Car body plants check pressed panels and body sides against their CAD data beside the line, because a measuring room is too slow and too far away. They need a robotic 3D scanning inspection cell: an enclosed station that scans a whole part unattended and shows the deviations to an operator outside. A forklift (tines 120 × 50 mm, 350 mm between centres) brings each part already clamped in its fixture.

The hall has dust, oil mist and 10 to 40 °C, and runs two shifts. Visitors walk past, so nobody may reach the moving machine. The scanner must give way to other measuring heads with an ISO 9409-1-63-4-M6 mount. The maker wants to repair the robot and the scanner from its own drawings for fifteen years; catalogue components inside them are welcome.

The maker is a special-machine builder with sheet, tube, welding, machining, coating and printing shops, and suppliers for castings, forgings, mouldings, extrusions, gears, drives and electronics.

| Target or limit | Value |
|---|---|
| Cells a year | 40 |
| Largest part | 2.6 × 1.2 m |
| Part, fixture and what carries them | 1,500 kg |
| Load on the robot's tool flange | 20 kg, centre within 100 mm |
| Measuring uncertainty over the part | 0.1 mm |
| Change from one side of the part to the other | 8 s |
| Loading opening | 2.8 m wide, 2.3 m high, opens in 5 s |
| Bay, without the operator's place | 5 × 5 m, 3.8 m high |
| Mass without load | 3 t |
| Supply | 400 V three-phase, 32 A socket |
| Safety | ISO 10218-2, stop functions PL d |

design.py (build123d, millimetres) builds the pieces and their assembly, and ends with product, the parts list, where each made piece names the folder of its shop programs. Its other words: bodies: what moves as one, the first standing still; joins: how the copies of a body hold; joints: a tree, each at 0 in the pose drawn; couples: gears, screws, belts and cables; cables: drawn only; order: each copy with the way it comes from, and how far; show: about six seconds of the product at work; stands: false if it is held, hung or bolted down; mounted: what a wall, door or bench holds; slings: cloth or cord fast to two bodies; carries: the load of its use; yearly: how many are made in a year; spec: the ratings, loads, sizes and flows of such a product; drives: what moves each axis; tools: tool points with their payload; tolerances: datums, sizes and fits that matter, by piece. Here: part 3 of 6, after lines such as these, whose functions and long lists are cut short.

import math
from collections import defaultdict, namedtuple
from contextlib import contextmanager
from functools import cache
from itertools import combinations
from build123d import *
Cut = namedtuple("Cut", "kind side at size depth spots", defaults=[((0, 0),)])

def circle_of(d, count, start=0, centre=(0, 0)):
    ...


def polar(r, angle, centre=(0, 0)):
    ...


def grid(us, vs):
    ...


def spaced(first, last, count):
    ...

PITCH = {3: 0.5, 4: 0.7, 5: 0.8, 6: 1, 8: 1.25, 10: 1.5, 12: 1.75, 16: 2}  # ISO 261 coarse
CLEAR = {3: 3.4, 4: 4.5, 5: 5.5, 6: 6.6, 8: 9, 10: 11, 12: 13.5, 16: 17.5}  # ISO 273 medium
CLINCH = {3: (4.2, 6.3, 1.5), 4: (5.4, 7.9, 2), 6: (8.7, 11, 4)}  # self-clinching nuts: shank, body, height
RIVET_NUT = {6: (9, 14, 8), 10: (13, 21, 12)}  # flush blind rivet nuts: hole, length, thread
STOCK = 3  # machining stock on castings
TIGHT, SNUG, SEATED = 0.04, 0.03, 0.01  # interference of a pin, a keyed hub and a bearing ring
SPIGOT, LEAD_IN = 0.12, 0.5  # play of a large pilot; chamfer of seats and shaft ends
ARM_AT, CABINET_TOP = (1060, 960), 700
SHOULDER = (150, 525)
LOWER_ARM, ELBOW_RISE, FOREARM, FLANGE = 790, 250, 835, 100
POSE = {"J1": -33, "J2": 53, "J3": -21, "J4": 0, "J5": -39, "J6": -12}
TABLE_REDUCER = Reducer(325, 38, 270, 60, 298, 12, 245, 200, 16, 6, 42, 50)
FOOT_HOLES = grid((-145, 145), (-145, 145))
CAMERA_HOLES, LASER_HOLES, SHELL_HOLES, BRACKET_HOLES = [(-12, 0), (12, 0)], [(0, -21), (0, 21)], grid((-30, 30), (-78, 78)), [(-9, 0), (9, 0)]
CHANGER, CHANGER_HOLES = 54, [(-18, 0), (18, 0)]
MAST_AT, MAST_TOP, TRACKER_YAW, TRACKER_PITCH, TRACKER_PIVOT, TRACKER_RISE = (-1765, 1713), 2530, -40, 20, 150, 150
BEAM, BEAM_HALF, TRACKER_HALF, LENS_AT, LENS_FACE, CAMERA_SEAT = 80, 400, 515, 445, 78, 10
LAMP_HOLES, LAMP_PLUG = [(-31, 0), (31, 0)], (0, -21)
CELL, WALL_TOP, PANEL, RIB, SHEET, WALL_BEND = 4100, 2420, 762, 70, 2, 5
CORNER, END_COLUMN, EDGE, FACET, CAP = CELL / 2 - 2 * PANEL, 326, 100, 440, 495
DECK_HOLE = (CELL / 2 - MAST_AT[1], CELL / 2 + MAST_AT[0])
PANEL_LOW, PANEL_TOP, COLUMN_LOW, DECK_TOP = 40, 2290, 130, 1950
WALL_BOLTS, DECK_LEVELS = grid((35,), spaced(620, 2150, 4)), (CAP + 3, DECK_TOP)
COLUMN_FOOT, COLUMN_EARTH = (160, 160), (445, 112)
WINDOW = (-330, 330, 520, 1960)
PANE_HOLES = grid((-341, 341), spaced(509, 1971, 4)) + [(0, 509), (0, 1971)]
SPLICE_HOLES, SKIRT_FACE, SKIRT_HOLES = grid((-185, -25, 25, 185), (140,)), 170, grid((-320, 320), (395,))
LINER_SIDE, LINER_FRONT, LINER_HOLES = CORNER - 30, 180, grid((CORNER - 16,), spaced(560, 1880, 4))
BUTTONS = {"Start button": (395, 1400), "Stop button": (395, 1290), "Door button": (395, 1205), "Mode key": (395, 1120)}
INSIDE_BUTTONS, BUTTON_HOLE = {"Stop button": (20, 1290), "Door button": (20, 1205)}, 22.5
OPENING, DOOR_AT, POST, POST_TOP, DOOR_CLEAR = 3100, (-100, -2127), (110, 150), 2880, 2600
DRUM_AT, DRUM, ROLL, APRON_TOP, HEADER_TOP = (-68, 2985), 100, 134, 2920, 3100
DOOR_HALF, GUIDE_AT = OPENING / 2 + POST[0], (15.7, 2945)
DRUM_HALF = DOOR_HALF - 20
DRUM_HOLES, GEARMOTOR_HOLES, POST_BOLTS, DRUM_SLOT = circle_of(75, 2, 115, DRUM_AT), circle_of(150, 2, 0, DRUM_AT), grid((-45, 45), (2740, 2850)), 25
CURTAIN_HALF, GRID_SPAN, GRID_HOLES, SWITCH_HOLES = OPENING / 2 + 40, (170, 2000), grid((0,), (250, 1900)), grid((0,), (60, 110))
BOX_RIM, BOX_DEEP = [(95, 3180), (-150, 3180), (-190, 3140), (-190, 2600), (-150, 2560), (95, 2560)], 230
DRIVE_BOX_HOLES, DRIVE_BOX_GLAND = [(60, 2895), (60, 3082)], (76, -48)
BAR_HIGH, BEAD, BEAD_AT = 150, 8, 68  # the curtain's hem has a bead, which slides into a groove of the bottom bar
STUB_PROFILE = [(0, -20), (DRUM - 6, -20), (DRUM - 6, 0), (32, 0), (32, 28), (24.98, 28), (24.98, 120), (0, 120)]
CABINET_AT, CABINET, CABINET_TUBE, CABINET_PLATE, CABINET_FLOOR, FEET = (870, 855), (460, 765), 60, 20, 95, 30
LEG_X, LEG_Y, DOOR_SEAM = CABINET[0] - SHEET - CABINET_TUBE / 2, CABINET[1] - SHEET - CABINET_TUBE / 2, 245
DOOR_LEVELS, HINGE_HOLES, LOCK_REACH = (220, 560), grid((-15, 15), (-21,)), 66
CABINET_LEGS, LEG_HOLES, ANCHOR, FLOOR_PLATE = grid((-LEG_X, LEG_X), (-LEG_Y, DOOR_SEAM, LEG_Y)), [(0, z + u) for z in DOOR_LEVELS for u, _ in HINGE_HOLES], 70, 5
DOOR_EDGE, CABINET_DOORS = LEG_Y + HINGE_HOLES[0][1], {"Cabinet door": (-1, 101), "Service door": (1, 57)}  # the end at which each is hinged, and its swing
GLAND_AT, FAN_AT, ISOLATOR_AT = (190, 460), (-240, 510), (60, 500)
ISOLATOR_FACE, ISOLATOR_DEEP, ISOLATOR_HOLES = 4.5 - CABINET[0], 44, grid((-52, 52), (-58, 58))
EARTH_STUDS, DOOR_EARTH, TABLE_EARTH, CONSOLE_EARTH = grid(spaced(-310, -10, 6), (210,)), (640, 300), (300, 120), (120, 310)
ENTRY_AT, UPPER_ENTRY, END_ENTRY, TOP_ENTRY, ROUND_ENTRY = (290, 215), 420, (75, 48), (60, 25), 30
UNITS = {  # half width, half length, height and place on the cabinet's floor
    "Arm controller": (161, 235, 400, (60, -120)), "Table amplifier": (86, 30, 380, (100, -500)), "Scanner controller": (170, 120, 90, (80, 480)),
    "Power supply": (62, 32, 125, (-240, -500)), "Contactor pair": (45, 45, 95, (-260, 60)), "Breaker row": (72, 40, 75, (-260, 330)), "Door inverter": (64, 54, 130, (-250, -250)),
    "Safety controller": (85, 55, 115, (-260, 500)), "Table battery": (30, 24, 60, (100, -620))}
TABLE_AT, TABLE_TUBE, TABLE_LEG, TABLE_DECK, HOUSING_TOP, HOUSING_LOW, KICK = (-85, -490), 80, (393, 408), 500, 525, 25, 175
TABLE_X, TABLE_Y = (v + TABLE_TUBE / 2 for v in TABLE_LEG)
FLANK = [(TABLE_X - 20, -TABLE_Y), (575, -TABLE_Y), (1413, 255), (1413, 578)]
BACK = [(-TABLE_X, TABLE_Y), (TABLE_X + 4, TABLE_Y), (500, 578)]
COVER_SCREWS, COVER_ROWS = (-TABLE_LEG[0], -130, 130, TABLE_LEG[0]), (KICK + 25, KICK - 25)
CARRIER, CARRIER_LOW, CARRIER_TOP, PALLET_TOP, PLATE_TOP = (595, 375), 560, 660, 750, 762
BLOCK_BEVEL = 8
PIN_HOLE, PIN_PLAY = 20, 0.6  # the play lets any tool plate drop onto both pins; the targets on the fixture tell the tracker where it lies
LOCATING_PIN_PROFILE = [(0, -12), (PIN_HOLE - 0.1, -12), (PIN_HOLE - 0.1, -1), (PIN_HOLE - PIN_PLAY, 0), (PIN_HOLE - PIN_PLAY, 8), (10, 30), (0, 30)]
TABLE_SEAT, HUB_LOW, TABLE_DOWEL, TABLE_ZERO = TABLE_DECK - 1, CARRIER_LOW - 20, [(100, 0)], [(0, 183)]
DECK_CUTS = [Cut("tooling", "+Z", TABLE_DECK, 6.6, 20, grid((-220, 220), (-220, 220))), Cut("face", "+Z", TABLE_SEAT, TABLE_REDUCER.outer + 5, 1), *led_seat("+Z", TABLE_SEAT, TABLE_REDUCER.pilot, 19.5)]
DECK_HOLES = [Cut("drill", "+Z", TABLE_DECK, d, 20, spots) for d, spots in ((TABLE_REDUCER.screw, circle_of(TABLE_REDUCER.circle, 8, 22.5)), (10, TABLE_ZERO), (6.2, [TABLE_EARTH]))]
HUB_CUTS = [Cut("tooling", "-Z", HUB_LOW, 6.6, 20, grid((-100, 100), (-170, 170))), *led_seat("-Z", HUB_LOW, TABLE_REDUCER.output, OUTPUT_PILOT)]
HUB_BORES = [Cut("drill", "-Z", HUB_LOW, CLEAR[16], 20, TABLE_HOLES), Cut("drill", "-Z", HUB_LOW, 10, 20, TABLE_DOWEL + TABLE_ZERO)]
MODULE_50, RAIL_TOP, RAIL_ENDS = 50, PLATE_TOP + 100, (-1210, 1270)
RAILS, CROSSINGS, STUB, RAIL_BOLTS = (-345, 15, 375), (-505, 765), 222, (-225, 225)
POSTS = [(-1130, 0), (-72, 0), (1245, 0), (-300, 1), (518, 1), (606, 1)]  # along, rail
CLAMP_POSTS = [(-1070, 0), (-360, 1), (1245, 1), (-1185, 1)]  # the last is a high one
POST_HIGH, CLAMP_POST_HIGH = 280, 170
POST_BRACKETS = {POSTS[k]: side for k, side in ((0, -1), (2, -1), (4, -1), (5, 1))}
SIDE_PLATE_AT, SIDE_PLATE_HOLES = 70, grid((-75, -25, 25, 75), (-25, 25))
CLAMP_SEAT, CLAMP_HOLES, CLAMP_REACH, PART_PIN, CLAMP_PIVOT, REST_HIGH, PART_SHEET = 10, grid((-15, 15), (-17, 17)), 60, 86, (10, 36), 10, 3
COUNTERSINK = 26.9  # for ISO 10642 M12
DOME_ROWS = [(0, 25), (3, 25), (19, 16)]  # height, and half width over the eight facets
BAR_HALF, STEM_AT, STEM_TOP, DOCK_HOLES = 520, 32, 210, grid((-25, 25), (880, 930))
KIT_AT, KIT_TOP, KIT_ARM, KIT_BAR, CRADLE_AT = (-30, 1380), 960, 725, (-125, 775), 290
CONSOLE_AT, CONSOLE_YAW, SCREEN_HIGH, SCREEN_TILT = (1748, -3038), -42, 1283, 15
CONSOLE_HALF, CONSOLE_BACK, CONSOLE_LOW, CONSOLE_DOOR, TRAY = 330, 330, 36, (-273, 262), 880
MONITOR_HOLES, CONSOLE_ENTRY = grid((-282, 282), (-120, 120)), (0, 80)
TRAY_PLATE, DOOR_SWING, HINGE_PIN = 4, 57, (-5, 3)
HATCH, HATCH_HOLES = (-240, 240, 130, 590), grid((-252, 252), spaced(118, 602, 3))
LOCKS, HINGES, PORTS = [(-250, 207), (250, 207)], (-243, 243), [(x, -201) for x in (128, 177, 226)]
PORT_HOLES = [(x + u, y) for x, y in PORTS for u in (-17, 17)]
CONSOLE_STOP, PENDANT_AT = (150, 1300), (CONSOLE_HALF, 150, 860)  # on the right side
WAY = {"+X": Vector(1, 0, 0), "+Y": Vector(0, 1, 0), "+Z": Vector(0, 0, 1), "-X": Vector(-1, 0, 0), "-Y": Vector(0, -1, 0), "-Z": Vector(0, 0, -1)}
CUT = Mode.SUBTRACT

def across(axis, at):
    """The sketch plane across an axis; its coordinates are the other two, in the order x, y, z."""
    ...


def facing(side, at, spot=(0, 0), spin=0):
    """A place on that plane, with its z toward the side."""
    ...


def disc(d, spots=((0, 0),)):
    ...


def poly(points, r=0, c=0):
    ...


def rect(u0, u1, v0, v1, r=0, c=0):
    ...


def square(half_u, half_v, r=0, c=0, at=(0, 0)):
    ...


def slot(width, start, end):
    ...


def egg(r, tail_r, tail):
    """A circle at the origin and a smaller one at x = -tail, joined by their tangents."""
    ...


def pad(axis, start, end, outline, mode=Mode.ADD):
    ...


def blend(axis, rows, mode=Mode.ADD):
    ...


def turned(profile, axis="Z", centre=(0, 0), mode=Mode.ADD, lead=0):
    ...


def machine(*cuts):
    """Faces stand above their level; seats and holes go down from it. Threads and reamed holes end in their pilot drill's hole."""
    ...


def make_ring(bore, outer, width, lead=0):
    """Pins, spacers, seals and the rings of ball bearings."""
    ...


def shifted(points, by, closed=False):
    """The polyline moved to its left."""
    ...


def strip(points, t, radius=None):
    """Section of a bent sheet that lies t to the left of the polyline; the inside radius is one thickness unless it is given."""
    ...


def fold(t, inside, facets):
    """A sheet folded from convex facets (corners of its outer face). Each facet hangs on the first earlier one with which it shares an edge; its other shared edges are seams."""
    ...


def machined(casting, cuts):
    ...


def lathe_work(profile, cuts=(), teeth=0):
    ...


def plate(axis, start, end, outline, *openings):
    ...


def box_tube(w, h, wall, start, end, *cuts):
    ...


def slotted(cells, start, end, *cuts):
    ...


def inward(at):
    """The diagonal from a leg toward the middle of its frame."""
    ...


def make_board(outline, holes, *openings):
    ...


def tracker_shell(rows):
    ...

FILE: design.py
def make_tracker_hub():
    with BuildPart() as part:
        tracker_shell([(-110, 48, 52, 48, 24), (-78, 62, 88, 58, 24), (78, 62, 88, 58, 24), (110, 48, 52, 48, 24)])
        for s in (1, -1):
            pad("Y", 98 * s, 110 * s, disc(BEAM + 5))
        pad("Z", -57, -30, disc(28))
        pad("Y", -110, 110, disc(BEAM + 0.2), CUT)
        pad("X", 87, 90, square(66, 22, c=10), CUT)
        machine(Cut("drill", "-Z", -58, CLEAR[10], 20), Cut("drill", "-X", -62, 14, 5))  # the smaller hole keeps the leads off the beam's edge
    return part.part


def make_tracker_pod():
    def about_lens(spots):
        return [(LENS_AT + u, v) for u, v in spots]

    lens = (LENS_AT, 0)
    with BuildPart() as part:
        tracker_shell([(330, 47, 47, 47, 22), (400, 54, 68, 64, 26), (480, 54, 68, 68, 26), (TRACKER_HALF, 36, 48, 36, 16)])
        pad("Y", 330, 365, disc(BEAM + 5))
        turned([(0, CAMERA_SEAT + 2), (55, CAMERA_SEAT + 2), (55, 66), (103, 66), (103, 56), (109, 56), (96, 96), (0, 96)], "X", lens)
        pad("Y", 320, BEAM_HALF, disc(BEAM + 0.2), CUT)
        turned([(0, CAMERA_SEAT), (50, CAMERA_SEAT), (50, LENS_FACE), (84, LENS_FACE), (84, 100), (0, 100)], "X", lens, CUT)
        pad("X", -60, 0, disc(8, about_lens(CAMERA_HOLES)), CUT)
        pad("X", LENS_FACE - 10, LENS_FACE, disc(2.3, about_lens(LAMP_HOLES)), CUT)
    return part.part


def make_lamp_board():
    return make_board(disc(80), LAMP_HOLES, disc(34))


def make_lamp_window():
    return make_ring(44, 83.8, 3)


# ---------------------------------------------------------------- enclosure
LINER_FACE = Plane(Vector(1, 1) * (LINER_SIDE + LINER_FRONT) / 2, (-1, 1, 0), (1, 1, 0))


def make_wall_panel():
    half = PANEL / 2
    with BuildPart() as part:
        pad("Z", PANEL_LOW, PANEL_TOP, strip([(25 - half, RIB), (-half, RIB), (-half, 0), (half, 0), (half, RIB), (half - 25, RIB)], SHEET, WALL_BEND))
        pad("X", -half, 0, disc(CLEAR[6], WALL_BOLTS), CUT)
        pad("X", 0, half, disc(CLINCH[6][0], WALL_BOLTS), CUT)
    return part.part


def make_window_panel():
    with BuildPart() as part:
        add(make_wall_panel())
        pad("Y", 0, SHEET, rect(*WINDOW, r=6), CUT)
        pad("Y", 0, SHEET, disc(CLEAR[4], PANE_HOLES), CUT)
    return part.part


def make_window_pane():
    return plate("Z", 0, 4, rect(WINDOW[0] - 22, WINDOW[1] + 22, WINDOW[2] - 22, WINDOW[3] + 22, r=6), disc(6, PANE_HOLES))


def rail_holes(end):
    return [(x + end * PANEL / 2, y) for x, y in SPLICE_HOLES if x * end < 0]


def make_top_rail():
    with BuildPart() as part:
        pad("X", 0.5 - PANEL / 2, PANEL / 2 - 0.5, strip([(0, PANEL_TOP), (0, WALL_TOP - EDGE), (EDGE, WALL_TOP), (180, WALL_TOP), (180, WALL_TOP - 40)], -SHEET, WALL_BEND))
        pad("Z", WALL_TOP - SHEET, WALL_TOP, disc(CLINCH[6][0], rail_holes(-1) + rail_holes(1)), CUT)
    return part.part


def make_rail_splice():
    return plate("Z", WALL_TOP, WALL_TOP + 4, rect(-200, 200, 105, 175, r=6), disc(CLEAR[6], SPLICE_HOLES))


def make_gusset():
    under = WALL_TOP - SHEET
    return plate("X", -1.5, 1.5, poly([(4, PANEL_TOP), (8, PANEL_TOP), (8, PANEL_TOP - 60), (RIB - 8, PANEL_TOP - 60), (RIB - 8, PANEL_TOP), (RIB + 10, PANEL_TOP), (172, under - 36), (172, under), (EDGE + 4, under), (4, under - EDGE)]))


def make_skirt_duct():
    half = PANEL / 2
    with BuildPart() as part:
        pad("X", 1 - half, half - 1, strip([(SHEET, 480), (90, 480), (SKIRT_FACE, 420), (SKIRT_FACE, PANEL_LOW), (120, PANEL_LOW)], -SHEET, WALL_BEND))
        pad("Y", SKIRT_FACE - SHEET, SKIRT_FACE, disc(CLINCH[4][0], SKIRT_HOLES), CUT)
        for s in (1, -1):
            pad("Z", 470, 490, square(27, RIB + 2, at=(s * half, 0)), CUT)
    return part.part


def make_corner_column():
    leg = [(CORNER - 25, RIB), (CORNER, RIB), (CORNER, 0), (EDGE, 0)]
    with BuildPart() as part:
        pad("Z", COLUMN_LOW, PANEL_TOP, strip(leg + [p[::-1] for p in leg[::-1]], -SHEET, WALL_BEND))
        for end, level in ((PANEL_TOP, DECK_TOP), (COLUMN_LOW, WALL_TOP - DECK_TOP)):
            pad("Z", end, level, square(120, 120), CUT)
            for axis in "XY":
                pad(axis, -1, 5, poly([(120, level), (460, end), (120, end)]), CUT)
        for axis in "XY":
            pad(axis, CORNER - 5, CORNER, disc(CLINCH[6][0], WALL_BOLTS), CUT)
            pad(axis, RIB - SHEET, RIB, disc(CLINCH[4][0], LINER_HOLES), CUT)
    return part.part


def make_door_column():
    return machined(make_corner_column(), [Cut("drill", "-X", 0, BUTTON_HOLE, SHEET, BUTTONS.values())])


def make_corner_cap():
    """The faceted corner of a cube, with z into the column."""
    a, b, c = EDGE, FACET, CORNER
    band = [(b, 0, a), (a, 0, b), (a, 0, CAP), (2 * a, 0, CAP), (2 * a, 0, b - 10), (b - 10, 0, 2 * a), (c, 0, 2 * a), (c, 0, a)]
    slope = [(b, 0, a), (b, a, 0), (c, a, 0), (c, 0, a)]
    with BuildPart() as part:
        fold(SHEET, (c, c, c), [[(b, 0, a), (b, a, 0), (a, b, 0), (0, b, a), (0, a, b), (a, 0, b)], [(a, 0, b), (0, a, b), (0, a, CAP), (a, 0, CAP)],
                                slope, [(y, x, z) for x, y, z in slope], band, [(y, x, z) for x, y, z in band], [(a, b, 0), (b, a, 0), (c, a, 0), (c, 180, 0), (180, c, 0), (a, c, 0)]])
        pad("Z", 0, SHEET, poly([(390, 180), (c + 1, 180), (180, c + 1), (180, 390)]), CUT)
        with BuildSketch(Plane(Vector(1, 1, 1) * (a + b) / 3, (-1, -1, 2), (1, 1, 1))) as window:
            RegularPolygon(200, 3)
            fillet(window.vertices(), 6)
        extrude(amount=5, both=True, mode=CUT)
    return part.part


def make_column_liner():
    half = [(CORNER - 7, RIB + SHEET), (LINER_SIDE, RIB + SHEET), (LINER_SIDE, LINER_FRONT)]
    with BuildPart() as part:
        pad("Z", COLUMN_LOW, DECK_TOP, strip(half + [p[::-1] for p in half[::-1]], SHEET, WALL_BEND))
        for axis in "XY":
            pad(axis, RIB, RIB + SHEET, disc(CLEAR[4], LINER_HOLES), CUT)
    return part.part


def make_button_liner():
    with BuildPart() as part:
        add(make_column_liner())
        extrude(LINER_FACE * disc(BUTTON_HOLE, INSIDE_BUTTONS.values()), 5, both=True, mode=CUT)
    return part.part


def make_column_deck():
    half = [(EDGE + 4, SHEET), (LINER_SIDE - 4, SHEET), (LINER_SIDE - 4, LINER_FRONT)]
    return plate("Z", -3, 0, poly(half + [p[::-1] for p in half[::-1]]), disc(ROUND_ENTRY, [DECK_HOLE]), disc(6.2, [COLUMN_EARTH]))


def make_mast_deck():
    with BuildPart() as part:
        add(make_column_deck())
        pad("Z", -3, 0, Pos(*DECK_HOLE) * Rot(0, 0, TRACKER_YAW + 90) * rect(-30, 80, -30.2, 30.2), CUT)
    return part.part


def make_column_foot():
    return box_tube(100, 100, 3, 8, CAP)


def make_column_plate():
    return plate("Z", 0, 8, poly([(-58, -58), (140, -58), (140, 0), (0, 140), (-58, 140)], r=8), disc(CLEAR[12], [(110, -28), (-28, 110)]))


def make_end_column():
    with BuildPart() as part:
        pad("Z", COLUMN_LOW, PANEL_TOP, strip([(END_COLUMN, RIB), (END_COLUMN, 0), (0, 0), (0, CORNER), (RIB, CORNER), (RIB, CORNER - 25)], -SHEET, WALL_BEND))
        for axis, at in (("X", END_COLUMN), ("Y", CORNER)):
            pad(axis, at - 5, at, disc(CLINCH[6][0], WALL_BOLTS), CUT)
    return part.part


def make_lower_end_cap():
    edge = [(0, CAP), (0, EDGE), (EDGE, 0), (290, 0)]
    with BuildPart() as part:
        fold(SHEET, (200, 200, 300), [[(x, 0, z) for x, z in [*edge, (290, CAP)]], *([(x, 0, z), (u, 0, w), (u, 200, w), (x, 200, z)] for (x, z), (u, w) in zip(edge, edge[1:]))])
        pad("Z", 0, SHEET, disc(CLEAR[12], grid((160, 240), (150,))), CUT)  # floor anchors
    return part.part


def make_upper_end_cap():
    with BuildPart() as part:
        mirror(make_lower_end_cap(), Plane.XY)
    return part.part


def make_push_button(d):
    with BuildPart() as part:
        turned([(0, -40), (22.4, -40), (22.4, 0), (30, 0), (30, 10), (d, 12), (d, 20), (0.6 * d, 24), (0, 24)])
    return part.part


def make_mode_key():
    with BuildPart() as part:
        add(make_push_button(24))
        pad("X", -1, 1, rect(-10, 10, 22, 44, r=6))
    return part.part


def make_area_scanner():
    with BuildPart() as part:
        pad("Z", 0, 4, square(80, 50, r=6))
        pad("Z", 4, 90, square(55, 55, r=14))
        turned([(0, 90), (76, 90), (100, 134), (104, 134), (104, 150), (0, 150)], lead=2)
        pad("Z", 0, 4, disc(CLEAR[8], [(-68, 0), (68, 0)]), CUT)  # floor anchors
    return part.part


# ---------------------------------------------------------------- door
def post_section():
    w, h = POST[0], POST[1] / 2
    outer = [(0, -17), (0, -h), (w, -h), (w, h), (0, h), (0, 17)]
    return poly(outer + shifted(outer, 3)[::-1], r=1)


def make_door_post():
    return machined(plate("Z", 8, POST_TOP, post_section()), [Cut("drill", "+X", POST[0], RIVET_NUT[6][0], 3, POST_BOLTS), Cut("drill", "+X", POST[0], CLEAR[4], 3, GRID_HOLES + SWITCH_HOLES)])


def make_post_foot():
    return plate("Z", 0, 8, rect(-20, 190, -75, 75, r=8), disc(CLEAR[12], [(160, -45), (160, 45)]))


def make_post_tie():
    return plate("X", 0, 6, rect(-SHEET, 60, -30, 30), disc(CLEAR[6], [(WALL_BOLTS[0][0], 0)]))


HOOD = [(70, HEADER_TOP), (-135, HEADER_TOP), (-175, HEADER_TOP - 40), (-175, 2940), (-135, 2890)]


def make_header_plate():
    notch = Pos(*DRUM_AT) * Rot(0, 0, DRUM_SLOT) * rect(-18, 200, -18, 18, r=16)  # the drum lifts out along it
    return plate("X", -4, 4, poly([*HOOD, (-75, 2700), (70, 2700)], r=5), notch, disc(8, DRUM_HOLES + GEARMOTOR_HOLES), disc(6, DRIVE_BOX_HOLES), disc(CLEAR[6], POST_BOLTS))


def make_door_hood():
    return plate("X", 0, DOOR_HALF, strip(HOOD, SHEET))


def make_door_drum():
    return plate("Z", -DRUM_HALF, DRUM_HALF, disc(DRUM), disc(DRUM - 6))


def make_curtain_guide():
    return plate("Z", -DOOR_HALF, DOOR_HALF, disc(30), disc(26))


def make_drum_stub():
    return lathe_work(STUB_PROFILE)


def make_curtain_roll():
    return plate("Z", -CURTAIN_HALF, CURTAIN_HALF, disc(ROLL), disc(DRUM))


def make_curtain_apron():
    hem = DOOR_CLEAR + BAR_HIGH / 2 + BEAD_AT
    with BuildPart() as part:
        pad("Y", -0.6, 0.6, rect(-CURTAIN_HALF, CURTAIN_HALF, hem, APRON_TOP))
        pad("X", -CURTAIN_HALF, CURTAIN_HALF, disc(BEAD, [(0, hem)]))
    return part.part


def bar_section():
    groove = [(0, BEAD_AT - 0.3)]
    with BuildSketch() as sketch:
        RectangleRounded(30, BAR_HIGH, 4)
        RectangleRounded(26, BAR_HIGH - 4, 2, mode=CUT)
        add([disc(BEAD + 4.6, groove), rect(-4.5, 4.5, BEAD_AT, BAR_HIGH / 2)])
        add([disc(BEAD + 0.6, groove), rect(-2.5, 2.5, BEAD_AT, BAR_HIGH)], mode=CUT)
    return sketch.sketch


def make_bottom_bar():
    return plate("Z", -CURTAIN_HALF, CURTAIN_HALF, bar_section())


def make_drum_bearing_outer():
    with BuildPart() as part:  # UFL005
        for turn in (115, 295):
            pad("Z", 0, 8, Rot(0, 0, turn) * egg(30, 10, 37.5))
        pad("Z", 0, 16, disc(56))
        pad("Z", 0, 16, disc(34.1), CUT)
        pad("Z", 0, 8, disc(10, circle_of(75, 2, 115)), CUT)
    return part.part


def make_drum_bearing_inner():
    return make_ring(25, 34, 25.5)


def make_light_grid():
    return machined(plate("Z", *GRID_SPAN, rect(POST[0] - 19, POST[0] - 3, -6, 6, r=1)), [Cut("tap", "+X", POST[0] - 3, 4, 9, GRID_HOLES)])


def make_door_switch():
    return machined(plate("X", 49, POST[0] - 3, rect(-12.5, 12.5, 40, 130, r=3)), [Cut("tap", "+X", POST[0] - 3, 4, 9, SWITCH_HOLES)])


def make_bar_plug():
    with BuildPart() as part:
        pad("Z", -20, 0, rect(-13, 13, 2 - BAR_HIGH / 2, BEAD_AT - BEAD, r=2))
        pad("Z", 0, 3, square(15, BAR_HIGH / 2, 4))
    return part.part


def make_door_gearmotor():
    with BuildPart() as part:
        pad("Z", 36, 116, square(60, 60, r=14))
        pad("Z", 36, 46, square(86, 14, r=6))
        pad("Z", 0, 36, disc(22, feet := [(-75, 0), (75, 0)]))
        turned([(0, -330), (100, -330), (120, -310), (120, -90), (76, -80), (76, -50), (0, -50)], "Y", (20, 76))
        pad("Z", 36, 116, disc(45.1), CUT)
        pad("Z", 0, 46, disc(CLEAR[8], feet), CUT)
    return part.part


def make_door_gearmotor_output():
    return plate("Z", 36, 116, disc(45), disc(25))


def make_drive_box():
    rim = BOX_RIM
    with BuildPart() as part:
        fold(SHEET, (100, 0, 2900), [[(BOX_DEEP, *p) for p in rim], [(BOX_DEEP, *rim[-1]), (BOX_DEEP, *rim[0]), (0, *rim[0]), (0, *rim[-1])]])
        pad("X", BOX_DEEP - SHEET, BOX_DEEP, disc(14, DRIVE_BOX_HOLES), CUT)
    return part.part


def make_box_band():
    with BuildPart() as part:
        pad("X", 0, BOX_DEEP - SHEET, strip([(min(y, BOX_RIM[0][0] - 2 * SHEET), z) for y, z in BOX_RIM], SHEET))
        pad("Z", 0, DRUM_AT[1], disc(ROUND_ENTRY, [DRIVE_BOX_GLAND]), CUT)
    return part.part


def make_box_lug():
    return plate("X", 0, 4, rect(-15, 33, -15, 15), disc(CLEAR[6]))


# ---------------------------------------------------------------- cabinet
def unit_holes(name, at=(0, 0)):
    w, d = UNITS[name][:2]
    return [(at[0] - w - 8, at[1] - d + 12), (at[0] + w + 8, at[1] + d - 12)]


def make_cabinet_leg():
    return box_tube(CABINET_TUBE, CABINET_TUBE, 3, FEET, CABINET_TOP - CABINET_PLATE, Cut("drill", "-X", -CABINET_TUBE / 2, RIVET_NUT[6][0], 5, LEG_HOLES))


def make_cabinet_rail(span):
    return box_tube(CABINET_TUBE, CABINET_TUBE, 3, CABINET_TUBE / 2, span - CABINET_TUBE / 2)

def make_cabinet_top():
    foot = [(ARM_AT[0] - CABINET_AT[0] + u, ARM_AT[1] - CABINET_AT[1] + v) for u, v in FOOT_HOLES]
    return plate("Z", CABINET_TOP - CABINET_PLATE, CABINET_TOP, square(*CABINET, r=4), disc(16, foot), square(*TOP_ENTRY, r=20, at=GLAND_AT))


def make_cabinet_floor():
    return plate("Z", CABINET_FLOOR - FLOOR_PLATE, CABINET_FLOOR, square(LEG_X - 32, LEG_Y + 10, r=4), disc(5, [h for name, unit in UNITS.items() for h in unit_holes(name, unit[3])]), disc(6.2, EARTH_STUDS),
                 disc(24, [polar(ANCHOR, inward(at), at) for at in CABINET_LEGS]))


def make_cabinet_end():
    return plate("Y", 0, SHEET, rect(SHEET - CABINET[0], CABINET[0] - SHEET, FEET, CABINET_TOP - CABINET_PLATE - 1, r=3),
                 *(square(*END_ENTRY, r=20, at=(ENTRY_AT[0], z)) for z in (ENTRY_AT[1], UPPER_ENTRY)), *(square(75, 45, r=10, at=(x, FEET)) for x in (-CABINET[0], CABINET[0])))


def make_cabinet_side():
    return plate("X", CABINET[0] - SHEET, CABINET[0], rect(-CABINET[1], CABINET[1], FEET, CABINET_TOP - CABINET_PLATE - 1, r=3))


def cabinet_door(name, *openings):
    end = CABINET_DOORS[name][0]
    return plate("X", -CABINET[0], SHEET - CABINET[0], rect(DOOR_SEAM + 2 * end, end * DOOR_EDGE, CABINET_FLOOR - 15, CABINET_TOP - CABINET_PLATE - 4, r=4), disc(6.2, [(end * DOOR_EARTH[0], DOOR_EARTH[1])]),
                 disc(20, grid((DOOR_SEAM + end * LOCK_REACH,), DOOR_LEVELS)), *openings)


def make_cabinet_door():
    vents = [square(26, 4, r=3, at=(FAN_AT[0] + u, FAN_AT[1] + v)) for u, v in grid((-30, 30), spaced(-40, 40, 6))]
    return cabinet_door("Cabinet door", *vents, disc(CLEAR[4], circle_of(148, 4, 45, FAN_AT)), square(70, 75, r=4, at=ISOLATOR_AT))


def make_service_door():
    return cabinet_door("Service door")


def make_cabinet_hinge():
    with BuildPart() as part:
        add(make_door_hinge())
        pad("Z", -20, -SHEET, square(30, 30), CUT)
        add(plate("Z", -SHEET, 2, rect(-26, 26, -30, -9, r=3), square(7.1, 12), disc(CLEAR[6], HINGE_HOLES)))
    return part.part


def make_lock_keeper():
    return plate("X", 16 - CABINET[0], 20 - CABINET[0], rect(-9, 9, DOOR_LEVELS[0] - 40, DOOR_LEVELS[1] + 40))


def make_isolator_bracket():
    (y, z), back = ISOLATOR_AT, ISOLATOR_FACE + ISOLATOR_DEEP
    return plate("X", back, back + 4, rect(y - 66, DOOR_SEAM - CABINET_TUBE / 2, z - 72, z + 72), square(34, 38, r=4, at=ISOLATOR_AT), disc(4, [(y + u, z + v) for u, v in ISOLATOR_HOLES]))


def make_outlet_filter():
    half, high = END_ENTRY
    with BuildPart() as part:
        pad("Z", 0, 3, square(half + 5, high + 5, r=25))
        pad("Z", -6, 0, square(half + SNUG, high + SNUG, r=20))
        for at in grid((-33, 33), spaced(-32, 32, 9)):
            pad("Z", -6, 3, square(29, 2.5, r=2, at=at), CUT)
    return part.part


def make_unit(name):
    w, d, high, _ = UNITS[name]
    with BuildPart() as part:
        pad("Z", 0, high, square(w, d, r=4))
        pad("Z", 0, 3, square(w + 16, d, r=4))
        pad("Z", high, high + 10, square(0.7 * w, 12, r=3))
        pad("Z", high + 3, high + 10, square(0.7 * w - 3, 9, c=3), CUT)
        pad("Z", 0, 3, disc(CLEAR[5], unit_holes(name)), CUT)
    return part.part


def make_cabinet_fan():
    with BuildPart() as part:
        pad("Z", 0, 38, square(60, 60, r=6))
        turned([(46, 0), (114, 0), (114, 38), (46, 38)], mode=CUT)
        for w, h in ((58, 3), (3, 58)):
            pad("Z", 32, 38, square(w, h))
        pad("Z", 0, 10, disc(4, circle_of(148, 4, 45)), CUT)
    return part.part


def make_isolator():
    with BuildPart() as part:
        pad("Z", -ISOLATOR_DEEP, 0, square(70, 75, r=4))
        pad("Z", 0, 2, square(76, 81, r=6))
        pad("Z", -41, 2, square(67, 72, r=4), CUT)
        pad("Z", -ISOLATOR_DEEP, 0, disc(CLEAR[4], ISOLATOR_HOLES), CUT)
        pad("Z", -100, -ISOLATOR_DEEP, square(32, 36, r=3))
        pad("Z", -41, -32, disc(60))
        pad("Z", -32, -10, square(7, 30, r=4))
    return part.part


def make_earth_stud():
    with BuildPart() as part:
        turned([(0, -SHEET), (6, -SHEET), (6, 0), (25, 0), (25, 3), (6, 3), (6, 16), (0, 16)])
        pad("Z", 3, 5, square(20, 6, r=3))  # two ring lugs
        pad("Z", 5, 10, poly(circle_of(11.5, 6)))
    return part.part


def make_cable_entry(opening, lanes):
    half, high = opening
    with BuildPart() as part:
        pad("Z", 0, 3, square(half + 5, high + 5, r=25))
        pad("Z", -6, 0, square(half + 0.2, high + 0.2, r=20))
        for d, at in lanes:
            pad("Z", -6, 3, disc(d, [(at, 0)]), CUT)
    return part.part


def make_grommet(hole=ROUND_ENTRY, bore=25, bead=0):
    with BuildPart() as part:
        turned([(bore, -6), (hole + 0.4, -6), (hole + 0.4, 0), (hole + 6, 0), (hole + 6, 3), (bore, 3)], lead=0.5)
        if bead:
            turned([(hole, -5.5), (hole + 2 * bead, -3.5), (hole + 2 * bead, -2), (hole, -1)])
    return part.part


def make_mains_plug():
    with BuildPart() as part:  # IEC 60309
        turned([(0, 0), (30, 0), (34, 30), (56, 60), (60, 100), (72, 100), (72, 106), (63, 106), (63, 150), (57, 150), (57, 110), (0, 110)])
        pad("Z", 110, 146, disc(6, circle_of(30, 5)))
    return part.part


# ---------------------------------------------------------------- turntable
def make_table_leg():
    return box_tube(TABLE_TUBE, TABLE_TUBE, 4, FEET, TABLE_DECK - 20, Cut("drill", "-Y", -TABLE_TUBE / 2, RIVET_NUT[6][0], 6, grid((0,), COVER_ROWS)))


def make_table_rail():
    half = TABLE_LEG[0] - TABLE_TUBE / 2
    return box_tube(TABLE_TUBE, TABLE_TUBE, 4, -half, half, Cut("drill", "-X", -TABLE_TUBE / 2, RIVET_NUT[6][0], 6, grid((-25, 25), COVER_SCREWS[1:3])))


def make_table_side_rail():
    half = TABLE_LEG[1] - TABLE_TUBE / 2
    return box_tube(TABLE_TUBE, TABLE_TUBE, 4, -half, half)


def deck_blank():
    return plate("Z", TABLE_DECK - 20, TABLE_DECK, square(TABLE_X, TABLE_Y, r=8), disc(TABLE_REDUCER.pilot - STOCK))


def make_table_deck():
    return machined(deck_blank(), DECK_CUTS + DECK_HOLES)


def front_cover(low, top, row):
    return plate("Y", -TABLE_Y - SHEET, -TABLE_Y, rect(-TABLE_X - SHEET, FLANK[0][0] - 3, low, top, r=6), disc(CLEAR[6], grid(COVER_SCREWS, (row,))))


def make_front_cover():
    return front_cover(KICK + 1, HOUSING_TOP, KICK + 25)


def make_kick_cover():
    return front_cover(HOUSING_LOW, KICK - 1, KICK - 25)


def make_flank_cover():
    return plate("Z", HOUSING_LOW, HOUSING_TOP, strip(FLANK, -SHEET))


def make_back_cover():
    with BuildPart() as part:
        pad("Z", HOUSING_LOW, HOUSING_TOP, strip(BACK, SHEET))
        for x in (15 - TABLE_LEG[0], TABLE_LEG[0] - 15):
            pad("Y", TABLE_Y, TABLE_Y + SHEET, square(35, 55, r=10, at=(x, HOUSING_LOW)), CUT)
    return part.part


def make_side_cover():
    return plate("X", -TABLE_X - SHEET, -TABLE_X, rect(1 - TABLE_Y, TABLE_Y, HOUSING_LOW, HOUSING_TOP, r=3))


def make_top_cover():
    return plate("Z", HOUSING_TOP - 3, HOUSING_TOP, poly([(-TABLE_X, -TABLE_Y), *FLANK[1:], *BACK[::-1]], r=4), disc(TABLE_REDUCER.outer + 8), disc(14, TABLE_ZERO))


def make_anchor_bracket():
    x = -TABLE_X - SHEET
    with BuildPart() as part:
        pad("Y", -310, 310, strip([(x, 165), (x, 0), (x - 75, 0)], -5))
        pad("Z", 0, 5, disc(CLEAR[16], grid((x - 48,), (-260, 260))), CUT)
        for y in (-220, 220):
            pad("X", x - 5, x, square(6, 22, r=5, at=(y, 115)), CUT)
    return part.part


def hub_blank():
    return plate("Z", HUB_LOW, CARRIER_LOW, square(200, 200, r=30))


def make_carrier_hub():
    return machined(hub_blank(), HUB_CUTS + HUB_BORES)


def make_carrier_beam():
    return box_tube(50, 100, 4, -CARRIER[0], CARRIER[0], Cut("drill", "+Y", 50, PIN_HOLE, 4))


def make_carrier_cross():
    return box_tube(50, 100, 4, 25 - CARRIER[1], CARRIER[1] - 25)


def make_locating_pin():
    return lathe_work(LOCATING_PIN_PROFILE)


def pallet_block(half, mitres, *cuts):
    lean = [45 * math.tan(math.radians(m)) for m in mitres]
    with BuildPart() as part:
        add(box_tube(50, 90, 3, -half - 10, half + 10, *cuts))
        pad("X", -25, 25, poly([(-45, lean[0] - half), (45, -lean[0] - half), (45, half + lean[1]), (-45, half - lean[1])]), Mode.INTERSECT)
    return part.part


def make_outer_block():
    return pallet_block(160, (BLOCK_BEVEL, 0))


def make_middle_block():
    return pallet_block(78, (BLOCK_BEVEL, BLOCK_BEVEL), Cut("drill", "-Y", -45, PIN_HOLE, 3))


def make_end_block():
    return pallet_block(35, (BLOCK_BEVEL, 0))


def make_tool_plate():
    return plate("Z", PALLET_TOP, PLATE_TOP, square(CARRIER[0] + 55, CARRIER[1] + 25, c=50), disc(12, grid(spaced(-550, 550, 12), spaced(-300, 300, 7)) + grid(RAIL_BOLTS, RAILS)))


# ---------------------------------------------------------------- fixture, workpiece and calibration kit
def slot_threads(side, half, spots):
    return Cut("tap", side, (half - 10) * (1 if side[0] == "+" else -1), 6, 12, spots)


def make_long_rail():
    front = {x for x, _ in POSTS + CLAMP_POSTS} | {x + u for x, u in grid(CROSSINGS, (-50, 50))} | {SIDE_PLATE_AT + u for u, _ in SIDE_PLATE_HOLES}
    top = [*CROSSINGS, *(x + 50 * side for (x, _), side in POST_BRACKETS.items())]
    return slotted(2, *RAIL_ENDS, slot_threads("-X", 25, grid((-25, 25), sorted(front))), slot_threads("+Y", 50, grid((0,), top)), Cut("drill", "+Y", 50, CLEAR[12], 100, grid((0,), RAIL_BOLTS)))


def bracket_threads(spots):
    return [slot_threads(side, 25, spots) for side in ("+X", "-X")]


def make_cross_rail():
    span = RAILS[1] - RAILS[0]
    return slotted(2, 25, span - 25, slot_threads("+Y", 50, [(0, 50), (0, span - 50)]), *bracket_threads([(-25, 50), (25, 50)]))


def make_stub_rail():
    return slotted(2, 25, 25 + STUB, slot_threads("+Y", 50, [(0, 50)]), slot_threads("+X", 25, [(-25, 50), (25, 50)]), Cut("tap", "+Z", 25 + STUB, 12, 24, [(0, -25), (0, 25)]))


def make_fixture_post():
    return slotted(1, 0, POST_HIGH, slot_threads("-Y", 25, [(0, 25), (0, 75)]), *bracket_threads([(0, 25)]))


def make_clamp_post(high=CLAMP_POST_HIGH):
    return slotted(1, 0, high, slot_threads("-Y", 25, [(0, 25), (0, 75)]), Cut("tap", "+Z", high, 12, 28))


def make_angle_bracket():
    with BuildPart() as part:
        pad("Y", -22, 22, poly([(0, 0), (45, 0), (45, 6), (6, 45), (0, 45)]))
        pad("Y", -18, 18, rect(6, 60, 6, 60, r=2), CUT)
        machine(Cut("drill", "+Z", 6, CLEAR[6], 6, [(25, 0)]), Cut("drill", "+X", 6, CLEAR[6], 6, [(0, 25)]))
    return part.part


def make_side_plate():
    return plate("Z", 0, 6, square(98, 48, r=3), disc(CLEAR[6], SIDE_PLATE_HOLES))


def make_post_plate():
    return plate("Z", 0, 6, square(24, 98, r=3), disc(CLEAR[6], grid((0,), (-75, -25, 25, 75))))


def make_rail_pad():
    return plate("Z", 0, 8, square(24, 24, r=3), disc(CLEAR[12]))


def make_joining_plate():
    return plate("Z", 0, 6, square(24, 72, r=3), disc(CLEAR[6], grid((0,), (-50, 0, 50))))


def clamp_seat(outline, bolts, clamp, pegs, *openings):
    with BuildPart() as part:
        add(plate("Z", 0, CLAMP_SEAT, outline, disc(CLEAR[12], bolts), disc(6, [(u, clamp + v) for u, v in CLAMP_HOLES]), disc(8, [(-u, clamp) for u in pegs]), *openings))
        for spot in bolts:
            turned([(0, CLAMP_SEAT - COUNTERSINK / 2), (COUNTERSINK, CLAMP_SEAT), (0, CLAMP_SEAT)], centre=spot, mode=CUT)
    return part.part


def make_clamp_plate():
    outline = poly([(37, -70), (37, 70), (-37, 70), (-37, -5), (-74, -13), (-74, -37), (-37, -45), (-37, -70)], r=3)
    return clamp_seat(outline, [(0, -25), (0, 25)], -25, [CLAMP_REACH], disc(CLEAR[6], grid((-25, 25), (-58, 20, 58))))


def make_clamp_seat():
    return clamp_seat(poly([(25, -25), (25, 25), (-45, 25), (-96, 10), (-96, -10), (-45, -25)], r=3), [(0, 0)], 0, [CLAMP_REACH, PART_PIN])


def make_peg(d, high, nose):
    with BuildPart() as part:
        turned([(0, -8), (8 + SNUG, -8), (8 + SNUG, 0), (d, 0), (d, high - 2 * nose), (d - 2 * nose, high), (0, high)], lead=LEAD_IN)
    return part.part


def make_post_dome():
    with BuildPart() as part:
        blend("Z", [(z, poly(circle_of(2 * half / math.cos(math.pi / 8), 8, 22.5))) for z, half in DOME_ROWS])
        pad("Z", -16, 0, disc(9.9))
    return part.part


def make_toggle_clamp():
    with BuildPart() as part:
        add(plate("Z", 0, 3, square(22, 24, r=4), disc(CLEAR[6], CLAMP_HOLES)))
        pad("Y", -7, 7, poly([(-20, 3), (20, 3), (20, 44), (2, 44), (-8, 22), (-20, 22)], r=3))
        pad("Y", -4, 4, rect(-30, 30, 10, 50), CUT)
        pad("Y", -9, 9, disc(6, [CLAMP_PIVOT, (3.5, 20)]))
    return part.part


def make_clamp_arm():
    """Arm, spindle and handle, shut past centre; the links between them are the bought clamp's inside"""
    with BuildPart() as part:
        pad("Y", -3.9, 3.9, poly([(28, 30), (28, 42), (0, 42), (2, 60), (6, 80), (-6, 80), (-14, 58), (-16, 42), (-CLAMP_REACH - 10, 42), (-CLAMP_REACH - 10, 30)], r=2))
        pad("Y", -6, 6, disc(7, [(-6, 58)]))
        pad("Y", -4, 4, disc(6.1, [CLAMP_PIVOT]), CUT)
        sole = REST_HIGH + PART_SHEET
        turned([(0, sole), (16, sole), (16, 20), (8, 22), (8, 25), (14, 25), (14, 47), (8, 47), (8, 56), (0, 56)], centre=(-CLAMP_REACH, 0))
    return part.part


def make_clamp_grip():
    with BuildPart() as part:
        turned([(0, 80), (15, 80), (19, 105), (16, 122), (8, 127), (0, 127)])
    return part.part


def make_body_side():
    """The workpiece."""
    def member(axis, rows, mode=Mode.ADD):
        loft([across(axis, at) * square(w, h, 0.6 * min(w, h), at=(u, v)) for at, u, v, w, h in rows], mode=mode)

    roof = [(-1020, -430, 1050, 20, 14), (-860, -435, 1040, 32, 50), (-700, -440, 1025, 40, 92), (-515, -440, 985, 40, 66), (-325, -440, 950, 38, 54), (-66, -440, 918, 36, 52), (213, -440, 898, 36, 48), (432, -440, 886, 36, 48), (640, -440, 880, 36, 52)]
    with BuildPart() as part:
        member("X", roof)
        pad("Y", -490, -462, disc(40, [(x, 896 + 108 * ((440 - x) / 960) ** 2) for x in spaced(-520, 440, 17)]), CUT)
        member("Y", [(-590, -615, 850, 42, 24), (-530, -625, 905, 46, 28), (-450, -620, 985, 110, 34)])
        member("Y", [(-590, 625, 800, 92, 34), (-530, 605, 838, 84, 34), (-450, 550, 876, 80, 30)])
        member("Y", [(-450, 590, 905, 34, 22), (0, 740, 962, 38, 26), (425, 880, 1005, 44, 28)])
        member("X", [(-480, 425, 1010, 50, 44), (300, 425, 1005, 44, 44), (1130, 425, 995, 44, 40)])
        member("Z", [(RAIL_TOP, 1020, 415, 80, 50), (930, 1010, 425, 90, 40), (990, 990, 425, 120, 34)])
        member("Z", [(900, -220, 425, 30, 24), (1030, -240, 425, 100, 34), (1120, -265, 425, 90, 30), (1158, -280, 425, 50, 20)])
        member("Z", [(990, -775, 90, 372, 320), (1100, -775, 90, 362, 305), (1190, -780, 90, 335, 275), (1228, -790, 90, 280, 220)])
        member("Z", [(990, -775, 90, 357, 305), (1100, -775, 90, 347, 290), (1185, -780, 90, 320, 260), (1213, -790, 90, 272, 212)], CUT)
        pad("Z", RAIL_TOP, 1000, rect(-1145, -1133, RAILS[1] - 22, RAILS[1] + 22))
        member("Y", [(-440, -740, 1050, 90, 24), (-300, -760, 1050, 170, 28), (-150, -770, 1050, 260, 30)])
        member("X", [(-620, 310, 1020, 50, 20), (-430, 420, 1015, 36, 24)])
        pad("Z", RAIL_TOP, 960, square(18, 12, at=(CROSSINGS[0], -450)))
        pad("Z", RAIL_TOP, RAIL_TOP + 12, rect(600, CROSSINGS[1] + 18, -462, -430))
        flanges = [[(-1095, -130), (-1095, -302), (-880, -302), (-880, -215), (-960, -195)], [(-428, 58), (-170, 58), (-150, 410), (-470, 410), (-428, 200)],
                   [(1275, 58), (1275, 200), (1120, 440), (1000, 440), (1180, 58)], [(-1205, 58), (-1115, 58), (-1115, 180), (-1205, 110)]]
        for high, outline in zip((CLAMP_POST_HIGH,) * 3 + (POST_HIGH,), flanges):
            level = RAIL_TOP + high + CLAMP_SEAT + REST_HIGH
            pad("Z", level, level + PART_SHEET, poly(outline, r=8))
        pad("Z", 1000, 1053, rect(1020, 1110, 408, 436, r=8))
        (left, _), (right, _), y = *CLAMP_POSTS[1:3], RAILS[1] + PART_PIN
        for datum in (disc(12, [(left, y)]), slot(12, (right - 3, y), (right + 3, y))):
            pad("Z", 1045, 1060, datum, CUT)
        face = RAILS[0] - 25 - STUB - CLAMP_SEAT - REST_HIGH
        for tab, root in ((rect(-650, -548, 765, 870, r=10), rect(-645, -588, 836, 864, r=6)), (rect(540, 722, 764, 836, r=10), rect(548, 680, 774, 826, r=6))):
            pad("Y", face - PART_SHEET, face, tab)
            pad("Y", face, -586, root)
    return part.part


def make_kit_foot():
    return plate("Z", 0, 12, square(110, 110, r=10), disc(CLEAR[12], grid((-85, 85), (-85, 85))))


def make_kit_column():
    return slotted(2, 12, KIT_TOP, slot_threads("-X", 25, grid((-25, 25), (KIT_ARM,)) + DOCK_HOLES))


def make_kit_gusset():
    return plate("X", -3, 3, poly([(-25, 12), (-100, 12), (-100, 24), (-37, 130), (-25, 130)]))


def make_kit_arm():
    return slotted(1, -CRADLE_AT - 40, CRADLE_AT + 40, Cut("drill", "+X", 15, CLEAR[6], 30, grid((0,), (-25, 25))), Cut("drill", "-X", -25, 11, 8, grid((0,), (-25, 25))),
                   slot_threads("-X", 25, grid((0,), (-CRADLE_AT, CRADLE_AT))))


def make_kit_cradle():
    y, z = KIT_BAR
    with BuildPart() as part:
        pad("X", -22, 22, poly([(-75, KIT_ARM - 25), (-75, z), (y - 34, z), (y - 34, z - 30), (y + 10, KIT_ARM - 25)], r=3))
        pad("Y", -75, -72.5, square(22, 3.9, at=(0, KIT_ARM)))
        pad("X", -22, 22, disc(40, [KIT_BAR]), CUT)
        machine(Cut("drill", "-Y", -81, CLEAR[6], 10, [(0, KIT_ARM)]), Cut("sink", "-Y", -170, 13, 89, [(0, KIT_ARM)]))
    return part.part


def make_kit_dock():
    """Its fork reaches under the stem's collar."""
    y, top = KIT_BAR[0] + STEM_AT, KIT_BAR[1] + STEM_TOP - 1
    with BuildPart() as part:
        pad("Y", -39, -25, rect(-42, 42, 858, top, r=5))
        pad("Z", top - 12, top, rect(-42, 42, y - 36, -25, r=6))
        pad("Z", top - 12, top, rect(-17, 17, y - 50, y + 12, r=3), CUT)
        pad("X", -6, 6, poly([(-39, top - 50), (y + 22, top - 12), (-39, top - 12)]))
        pad("Y", -39, -25, disc(CLEAR[6], DOCK_HOLES), CUT)
    return part.part


def make_profile_cap():
    with BuildPart() as part:
        pad("Z", 0, 4, square(MODULE_50 / 2, MODULE_50 / 2, r=3))
        pad("Z", -10, 0, disc(10.25))
    return part.part


def make_calibration_bar():
    return plate("Z", -BAR_HALF, BAR_HALF, disc(40), disc(36))


BAR_PLATES, BAR_TARGETS = [Rot(0, 0, angle) * facing("+X", 23, (0, -14)) for angle in (-90, 55)], circle_of(56, 3, 90)


def make_bar_end():
    """Its targets are centred on the bond, so that only the carbon tube sets their distance."""
    with BuildPart() as part:
        turned([(40.2, -28), (50, -28), (50, 4), (0, 4), (0, 0), (40.2, 0)], lead=1)
        for seat in BAR_PLATES:
            for outline in (disc(50), disc(24, BAR_TARGETS)):
                extrude(Plane(seat) * outline, 7)
    return part.part


def make_bar_stem():
    with BuildPart() as part:
        for start, end in ((-22, 22), (-140, -85)):
            pad("X", start, end, disc(52))
        pad("Z", -29, -23, rect(-130, 15, -24, 24, r=5))
        pad("Z", -150, STEM_TOP, square(15, 10, r=3, at=(0, STEM_AT)))
        turned([(0, STEM_TOP), (76, STEM_TOP), (76, STEM_TOP + 14), (0, STEM_TOP + 14)], centre=(0, STEM_AT), lead=2)
        pad("Z", STEM_TOP, STEM_TOP + 14, disc(3.1, [(u, STEM_AT) for u, _ in CHANGER_HOLES]), CUT)
        pad("X", -140, 22, disc(40.2), CUT)
    return part.part


# ---------------------------------------------------------------- console
SCREEN = Pos(0, 0, SCREEN_HIGH) * Rot(90 - SCREEN_TILT, 0, 0)
SLOPE = [tuple((SCREEN * Pos(0, v, -26)).position)[1:] for v in (CONSOLE_DOOR[0] - 20, CONSOLE_DOOR[1] + 4)]
CONSOLE_FRONT = [(SLOPE[0][0], CONSOLE_LOW), *SLOPE, (CONSOLE_BACK - SHEET - 3, SLOPE[1][1])]


def make_console_body():
    front = SLOPE[0][0]
    with BuildPart() as part:
        pad("Z", CONSOLE_LOW, SLOPE[1][1], strip([(-CONSOLE_HALF, front), (-CONSOLE_HALF, CONSOLE_BACK), (CONSOLE_HALF, CONSOLE_BACK), (CONSOLE_HALF, front)], -SHEET))
        pad("X", -CONSOLE_HALF, CONSOLE_HALF, poly([*SLOPE, (front, SLOPE[1][1])]), CUT)
        for opening in (disc(ROUND_ENTRY, [CONSOLE_ENTRY]), rect(*HATCH, r=10), disc(CLINCH[4][0], HATCH_HOLES)):
            pad("Y", CONSOLE_BACK - SHEET, CONSOLE_BACK, opening, CUT)
        pad("X", CONSOLE_HALF - SHEET, CONSOLE_HALF, disc(BUTTON_HOLE, [CONSOLE_STOP]), CUT)
    return part.part


def make_console_hatch():
    left, right, low, top = HATCH
    return plate("Y", CONSOLE_BACK, CONSOLE_BACK + SHEET, rect(left - 24, right + 24, low - 24, top + 24, r=6), disc(CLEAR[4], HATCH_HOLES),
                 *(square(90, 4, r=3, at=at) for at in grid((-110, 110), spaced(480, 560, 5))))


def make_console_front():
    with BuildPart() as part:
        pad("X", SHEET - CONSOLE_HALF, CONSOLE_HALF - SHEET, strip(CONSOLE_FRONT, -SHEET))
        pad("Y", -100, 0, rect(-304, 304, TRAY - TRAY_PLATE, 945), CUT)
        extrude(Plane(SCREEN) * square(295, 225, r=10), -40, mode=CUT)
    return part.part


def make_console_base():
    return plate("Z", FEET, CONSOLE_LOW, rect(-CONSOLE_HALF - 20, CONSOLE_HALF + 20, -260, CONSOLE_BACK + 40, r=30), disc(6.2, [CONSOLE_EARTH]))


def make_console_door():
    rim = [(-CONSOLE_HALF, CONSOLE_DOOR[0]), (CONSOLE_HALF, CONSOLE_DOOR[0]), (CONSOLE_HALF, CONSOLE_DOOR[1]), (-CONSOLE_HALF, CONSOLE_DOOR[1])]
    with BuildPart() as part:
        fold(SHEET, (0, 0, -20), [[(*p, -8) for p in rim], *([(*a, -8), (*b, -8), (*b, -26), (*a, -26)] for a, b in zip(rim, rim[1:] + rim[:1]))])
        for opening in (square(273, 163, r=3), disc(CLEAR[4], MONITOR_HOLES), disc(20, LOCKS), disc(16, PORTS), disc(CLINCH[3][0], PORT_HOLES)):
            pad("Z", -10, -8, opening, CUT)
    return part.part


def make_keyboard_tray():
    return plate("Z", TRAY - TRAY_PLATE, TRAY, rect(-303, 303, -365, CONSOLE_BACK - SHEET, r=24))


def make_wrist_rest():
    return plate("X", -298, 298, poly([(-360, 0), (-306, 0), (-310, 16), (-352, 16)], r=6))


def make_monitor():
    with BuildPart() as part:
        pad("Z", -8, 0, square(292, 182, r=6))
        pad("Z", -62, -8, square(272, 162, r=3))
        pad("Z", -3, 0, square(238, 134), CUT)
        pad("Z", -8, -1, disc(4, MONITOR_HOLES), CUT)
    return part.part


def make_monitor_glass():
    return plate("Z", -3, -1, square(238, 134))


def make_keyboard():
    keys = [(x, y) for x, y in grid(spaced(-209, 209, 23), spaced(-52, 43, 6)) if round(x) not in (76, 152)]
    with BuildPart() as part:
        pad("Z", 0, 22, square(232, 100, r=16))
        chamfer(part.edges().group_by(Axis.Z)[-1], 5)
        with BuildSketch(across("Z", 22)):
            with Locations(*keys):
                Rectangle(15, 15)
            with Locations(*grid(spaced(-190, 190, 11), (72,))):
                Rectangle(24, 8)
        extrude(amount=6)
    return part.part


def make_door_lock():
    with BuildPart() as part:
        turned([(12.1, -19.9), (20, -19.9), (20, 0), (32, 0), (28, 6), (16, 6), (16, 2), (12.1, 2)])
    return part.part


def make_lock_spindle():
    with BuildPart() as part:
        turned([(0, -20), (12, -20), (12, 2.1), (15, 2.1), (15, 3), (0, 3)])
        pad("Z", 3, 6, square(2, 6))
        pad("Z", -22.8, -20, square(4, 4))
        machine(Cut("drill", "-Z", -22.8, 4, 9))
    return part.part


def make_lock_cam():
    return plate("Z", -23, -20, rect(-8, 8, -8, 32, r=5), square(4.05, 4.05))


def make_door_hinge():
    with BuildPart() as part:
        pad("X", -15, 15, rect(-10, -1.5, -18, 3))
        pad("X", -15, 15, disc(9, [HINGE_PIN]))
        pad("X", -7.1, 7.1, square(7, 7, at=HINGE_PIN), CUT)
        pad("X", -15, 15, disc(5, [HINGE_PIN]))
    return part.part


def make_hinge_leaf():
    with BuildPart() as part:
        pad("X", -7, 7, disc(10, [HINGE_PIN]))
        pad("X", -7, 7, rect(-5, 2, 0, 4))
        pad("X", -15, 15, rect(1, 20, 0, 4))
        pad("X", -7, 7, disc(5.1, [HINGE_PIN]), CUT)
    return part.part


def make_door_stay():
    """A webbing strap from the door to the console's sloped front, above the opening; it hangs in a loop while the door is shut."""
    return plate("X", 276, 292, strip([(190, -10), (150, -10), (150, -36), (-15, -36), (-15, -48), (238, -48), (238, -29.2), (258, -29.2)], 1.2))


def make_usb_port():
    with BuildPart() as part:
        pad("Z", 0, 2, square(22, 7, r=6))
        turned([(0, -14), (15.6, -14), (15.6, 0), (24, 0), (24, 7), (20, 9), (0, 9)])
        pad("Z", 0, 2, disc(CLEAR[3], [(-17, 0), (17, 0)]), CUT)
    return part.part


def make_pendant_holster():
    return plate("Y", -100, 100, strip([(0, 50), (0, 0), (66, 0), (66, 60)], SHEET))


def make_pendant():
    with BuildPart() as part:
        pad("X", 4, 62, poly([(-75, SHEET), (75, SHEET), (75, 130), (105, 170), (105, 330), (-105, 330), (-105, 170), (-75, 130)], r=14))
        pad("X", 60, 62, rect(-85, 45, 195, 305, r=3), CUT)
        pad("X", 62, 64, disc(14, grid(spaced(-50, 50, 6), spaced(80, 160, 5))))
        turned([(0, 62), (20, 62), (20, 72), (34, 72), (30, 84), (0, 84)], "X", (76, 295))  # emergency stop
        pad("Y", -81, -75, rect(18, 44, 30, 115, r=8))  # enabling switch
    return part.part


def make_computer():
    return plate("Z", 0, 420, square(220, 90, r=8))


# ---------------------------------------------------------------- putting it together
PIECES, PLACES, BODIES = {}, defaultdict(list), defaultdict(list, frame=[])
JOINS, JOINTS, COUPLES, DRIVES, CABLES, MOUNTED, STEPS = [], [], [], [], [], [], [[]]
WORLD = Location()
YELLOW, BLACK, BLUE, GREY, NAVY = "#f7d117 paint", "#2e2e30 paint", "#2f86b8 paint", "#d8d8d6 paint", "#27406e anodised"
IRON, A356, STEEL, ALLOY, ALUMINIUM = "cast iron", "aluminium A356", "mild steel S235", "alloy steel 42CrMo4", "aluminium 6061-T6"


def made(material, finish, *names, **more):
    for name in names:
        PIECES[name] = {"folder": name.lower().replace(" ", "_"), "material": material, "finish": finish, **more}


def bought(name, what, finish=None, grams=None, **more):
    PIECES[name] = {"bought": what, **({"finish": finish} if finish else {}), **({"grams": grams} if grams else {}), **more}


def tapped(d, side, at, depth, spots, male=False):
    return [{"male": male, "d": d, "pitch": PITCH[d], "from": point(facing(side, at, s)), "to": point(facing(side, at, s), 0, 0, -depth)} for s in spots]


def point(frame, *at):
    return [round(c, 3) for c in (frame * Pos(*at or (0, 0, 0))).position]


def heading(frame, way):
    return [round(c, 6) for c in (frame * Pos(WAY.get(way, way))).position - frame.position]


def place(name, body, *places):
    """Sets copies of a piece on a body, and gives their names."""
    names = [f"{name}-{len(PLACES[name]) + k + 1}" for k in range(len(places))]
    PLACES[name] += places
    BODIES[body] += names
    return names


def step(names, frame=WORLD, way="+Z", travel=100):
    """The next step of assembly; a list of moves, from the place outward, may stand for the way."""
    moves = {"path": [heading(frame, move) for move in way]} if isinstance(way, list) else {"from": heading(frame, way), "travel": travel}
    STEPS[-1].append({"put": names, **(moves if STEPS[-1] else {})})
    return names


def put(name, body, frame, way="+Z", travel=100, at=WORLD):
    return step(place(name, body, frame * at), frame, way, travel)[0]


@contextmanager
def aside(name, frame=WORLD, way="+Z", travel=100):
    STEPS.append([])
    yield
    steps = STEPS.pop()
    STEPS[-1].append({"group": name, "steps": steps})
    step(["@" + name], frame, way, travel)


def screws(d, length, body, frame, side, at, spots, button=False, path=None):
    name = f"{'Button screw' if button else 'Screw'} M{d}x{length}"
    bought(name, f"{'ISO7380' if button else 'ISO4762'} M{d}x{length}", "blackened steel")
    return step(place(name, body, *(frame * facing(side, at, s) for s in spots)), frame, path or side, length + 2)


def join(how, first, *others):
    JOINS.extend([other, first, how] for other in others)


def hinge(name, on, moves, frame, axis="+Z", **more):
    JOINTS.append({"name": name, "type": "hinge", "on": on, "moves": moves, "at": point(frame), "axis": heading(frame, axis), **more})


def couple(follows, drive, ratio, follower, driver, **more):
    COUPLES.append({"follows": follows, "drive": drive, "ratio": ratio, "between": [follower, driver], **more})


def cable(d, *runs, finish="black rubber", bend=5):
    """Each run is a body, its frame and corners in that frame; the cable rounds them at so many diameters."""
    stops = [(body, Vector(point(frame, *p))) for body, frame, *corners in runs for p in corners]
    legs = [b - a for (_, a), (_, b) in zip(stops, stops[1:])]
    backs = [0, *(bend * d * math.tan(math.radians(a.get_angle(b) / 2)) for a, b in zip(legs, legs[1:])), 0]
    room = [1, *(min(1, (leg.length - 1) / (a + b or 1)) for leg, a, b in zip(legs, backs, backs[1:])), 1]
    through = []
    for k, (body, at) in enumerate(stops):
        back, ways = backs[k] * min(room[k:k + 2]), [leg.normalized() for leg in legs[max(k - 1, 0):k + 1]]
        for side, way in zip((-1, 1), ways if back > 0.5 else ways[:1]):
            through.append([body, [round(c, 2) for c in at + way * side * back], [round(c, 4) for c in way]])
    CABLES.append({"d": d, "finish": finish, "through": through})

# ---------------------------------------------------------------- the arm, joint by joint
# Its screws are class 12.9 and get thread locker, and its machined cover faces flange sealant. J1 to J3 run in grease; the spur and bevel teeth of J4 to J6 are packed with it
# The wrist's spur teeth, which a gear shop grinds after hardening, stay as hobbed
BASE = Pos(*ARM_AT, CABINET_TOP) * Rot(0, 0, -90)
TURRET = BASE * Rot(0, 0, POSE["J1"])
LOWER = TURRET * Pos(SHOULDER[0], 0, SHOULDER[1]) * Rot(0, POSE["J2"], 0)
ELBOW = LOWER * Pos(0, 0, LOWER_ARM) * Rot(0, POSE["J3"], 0)
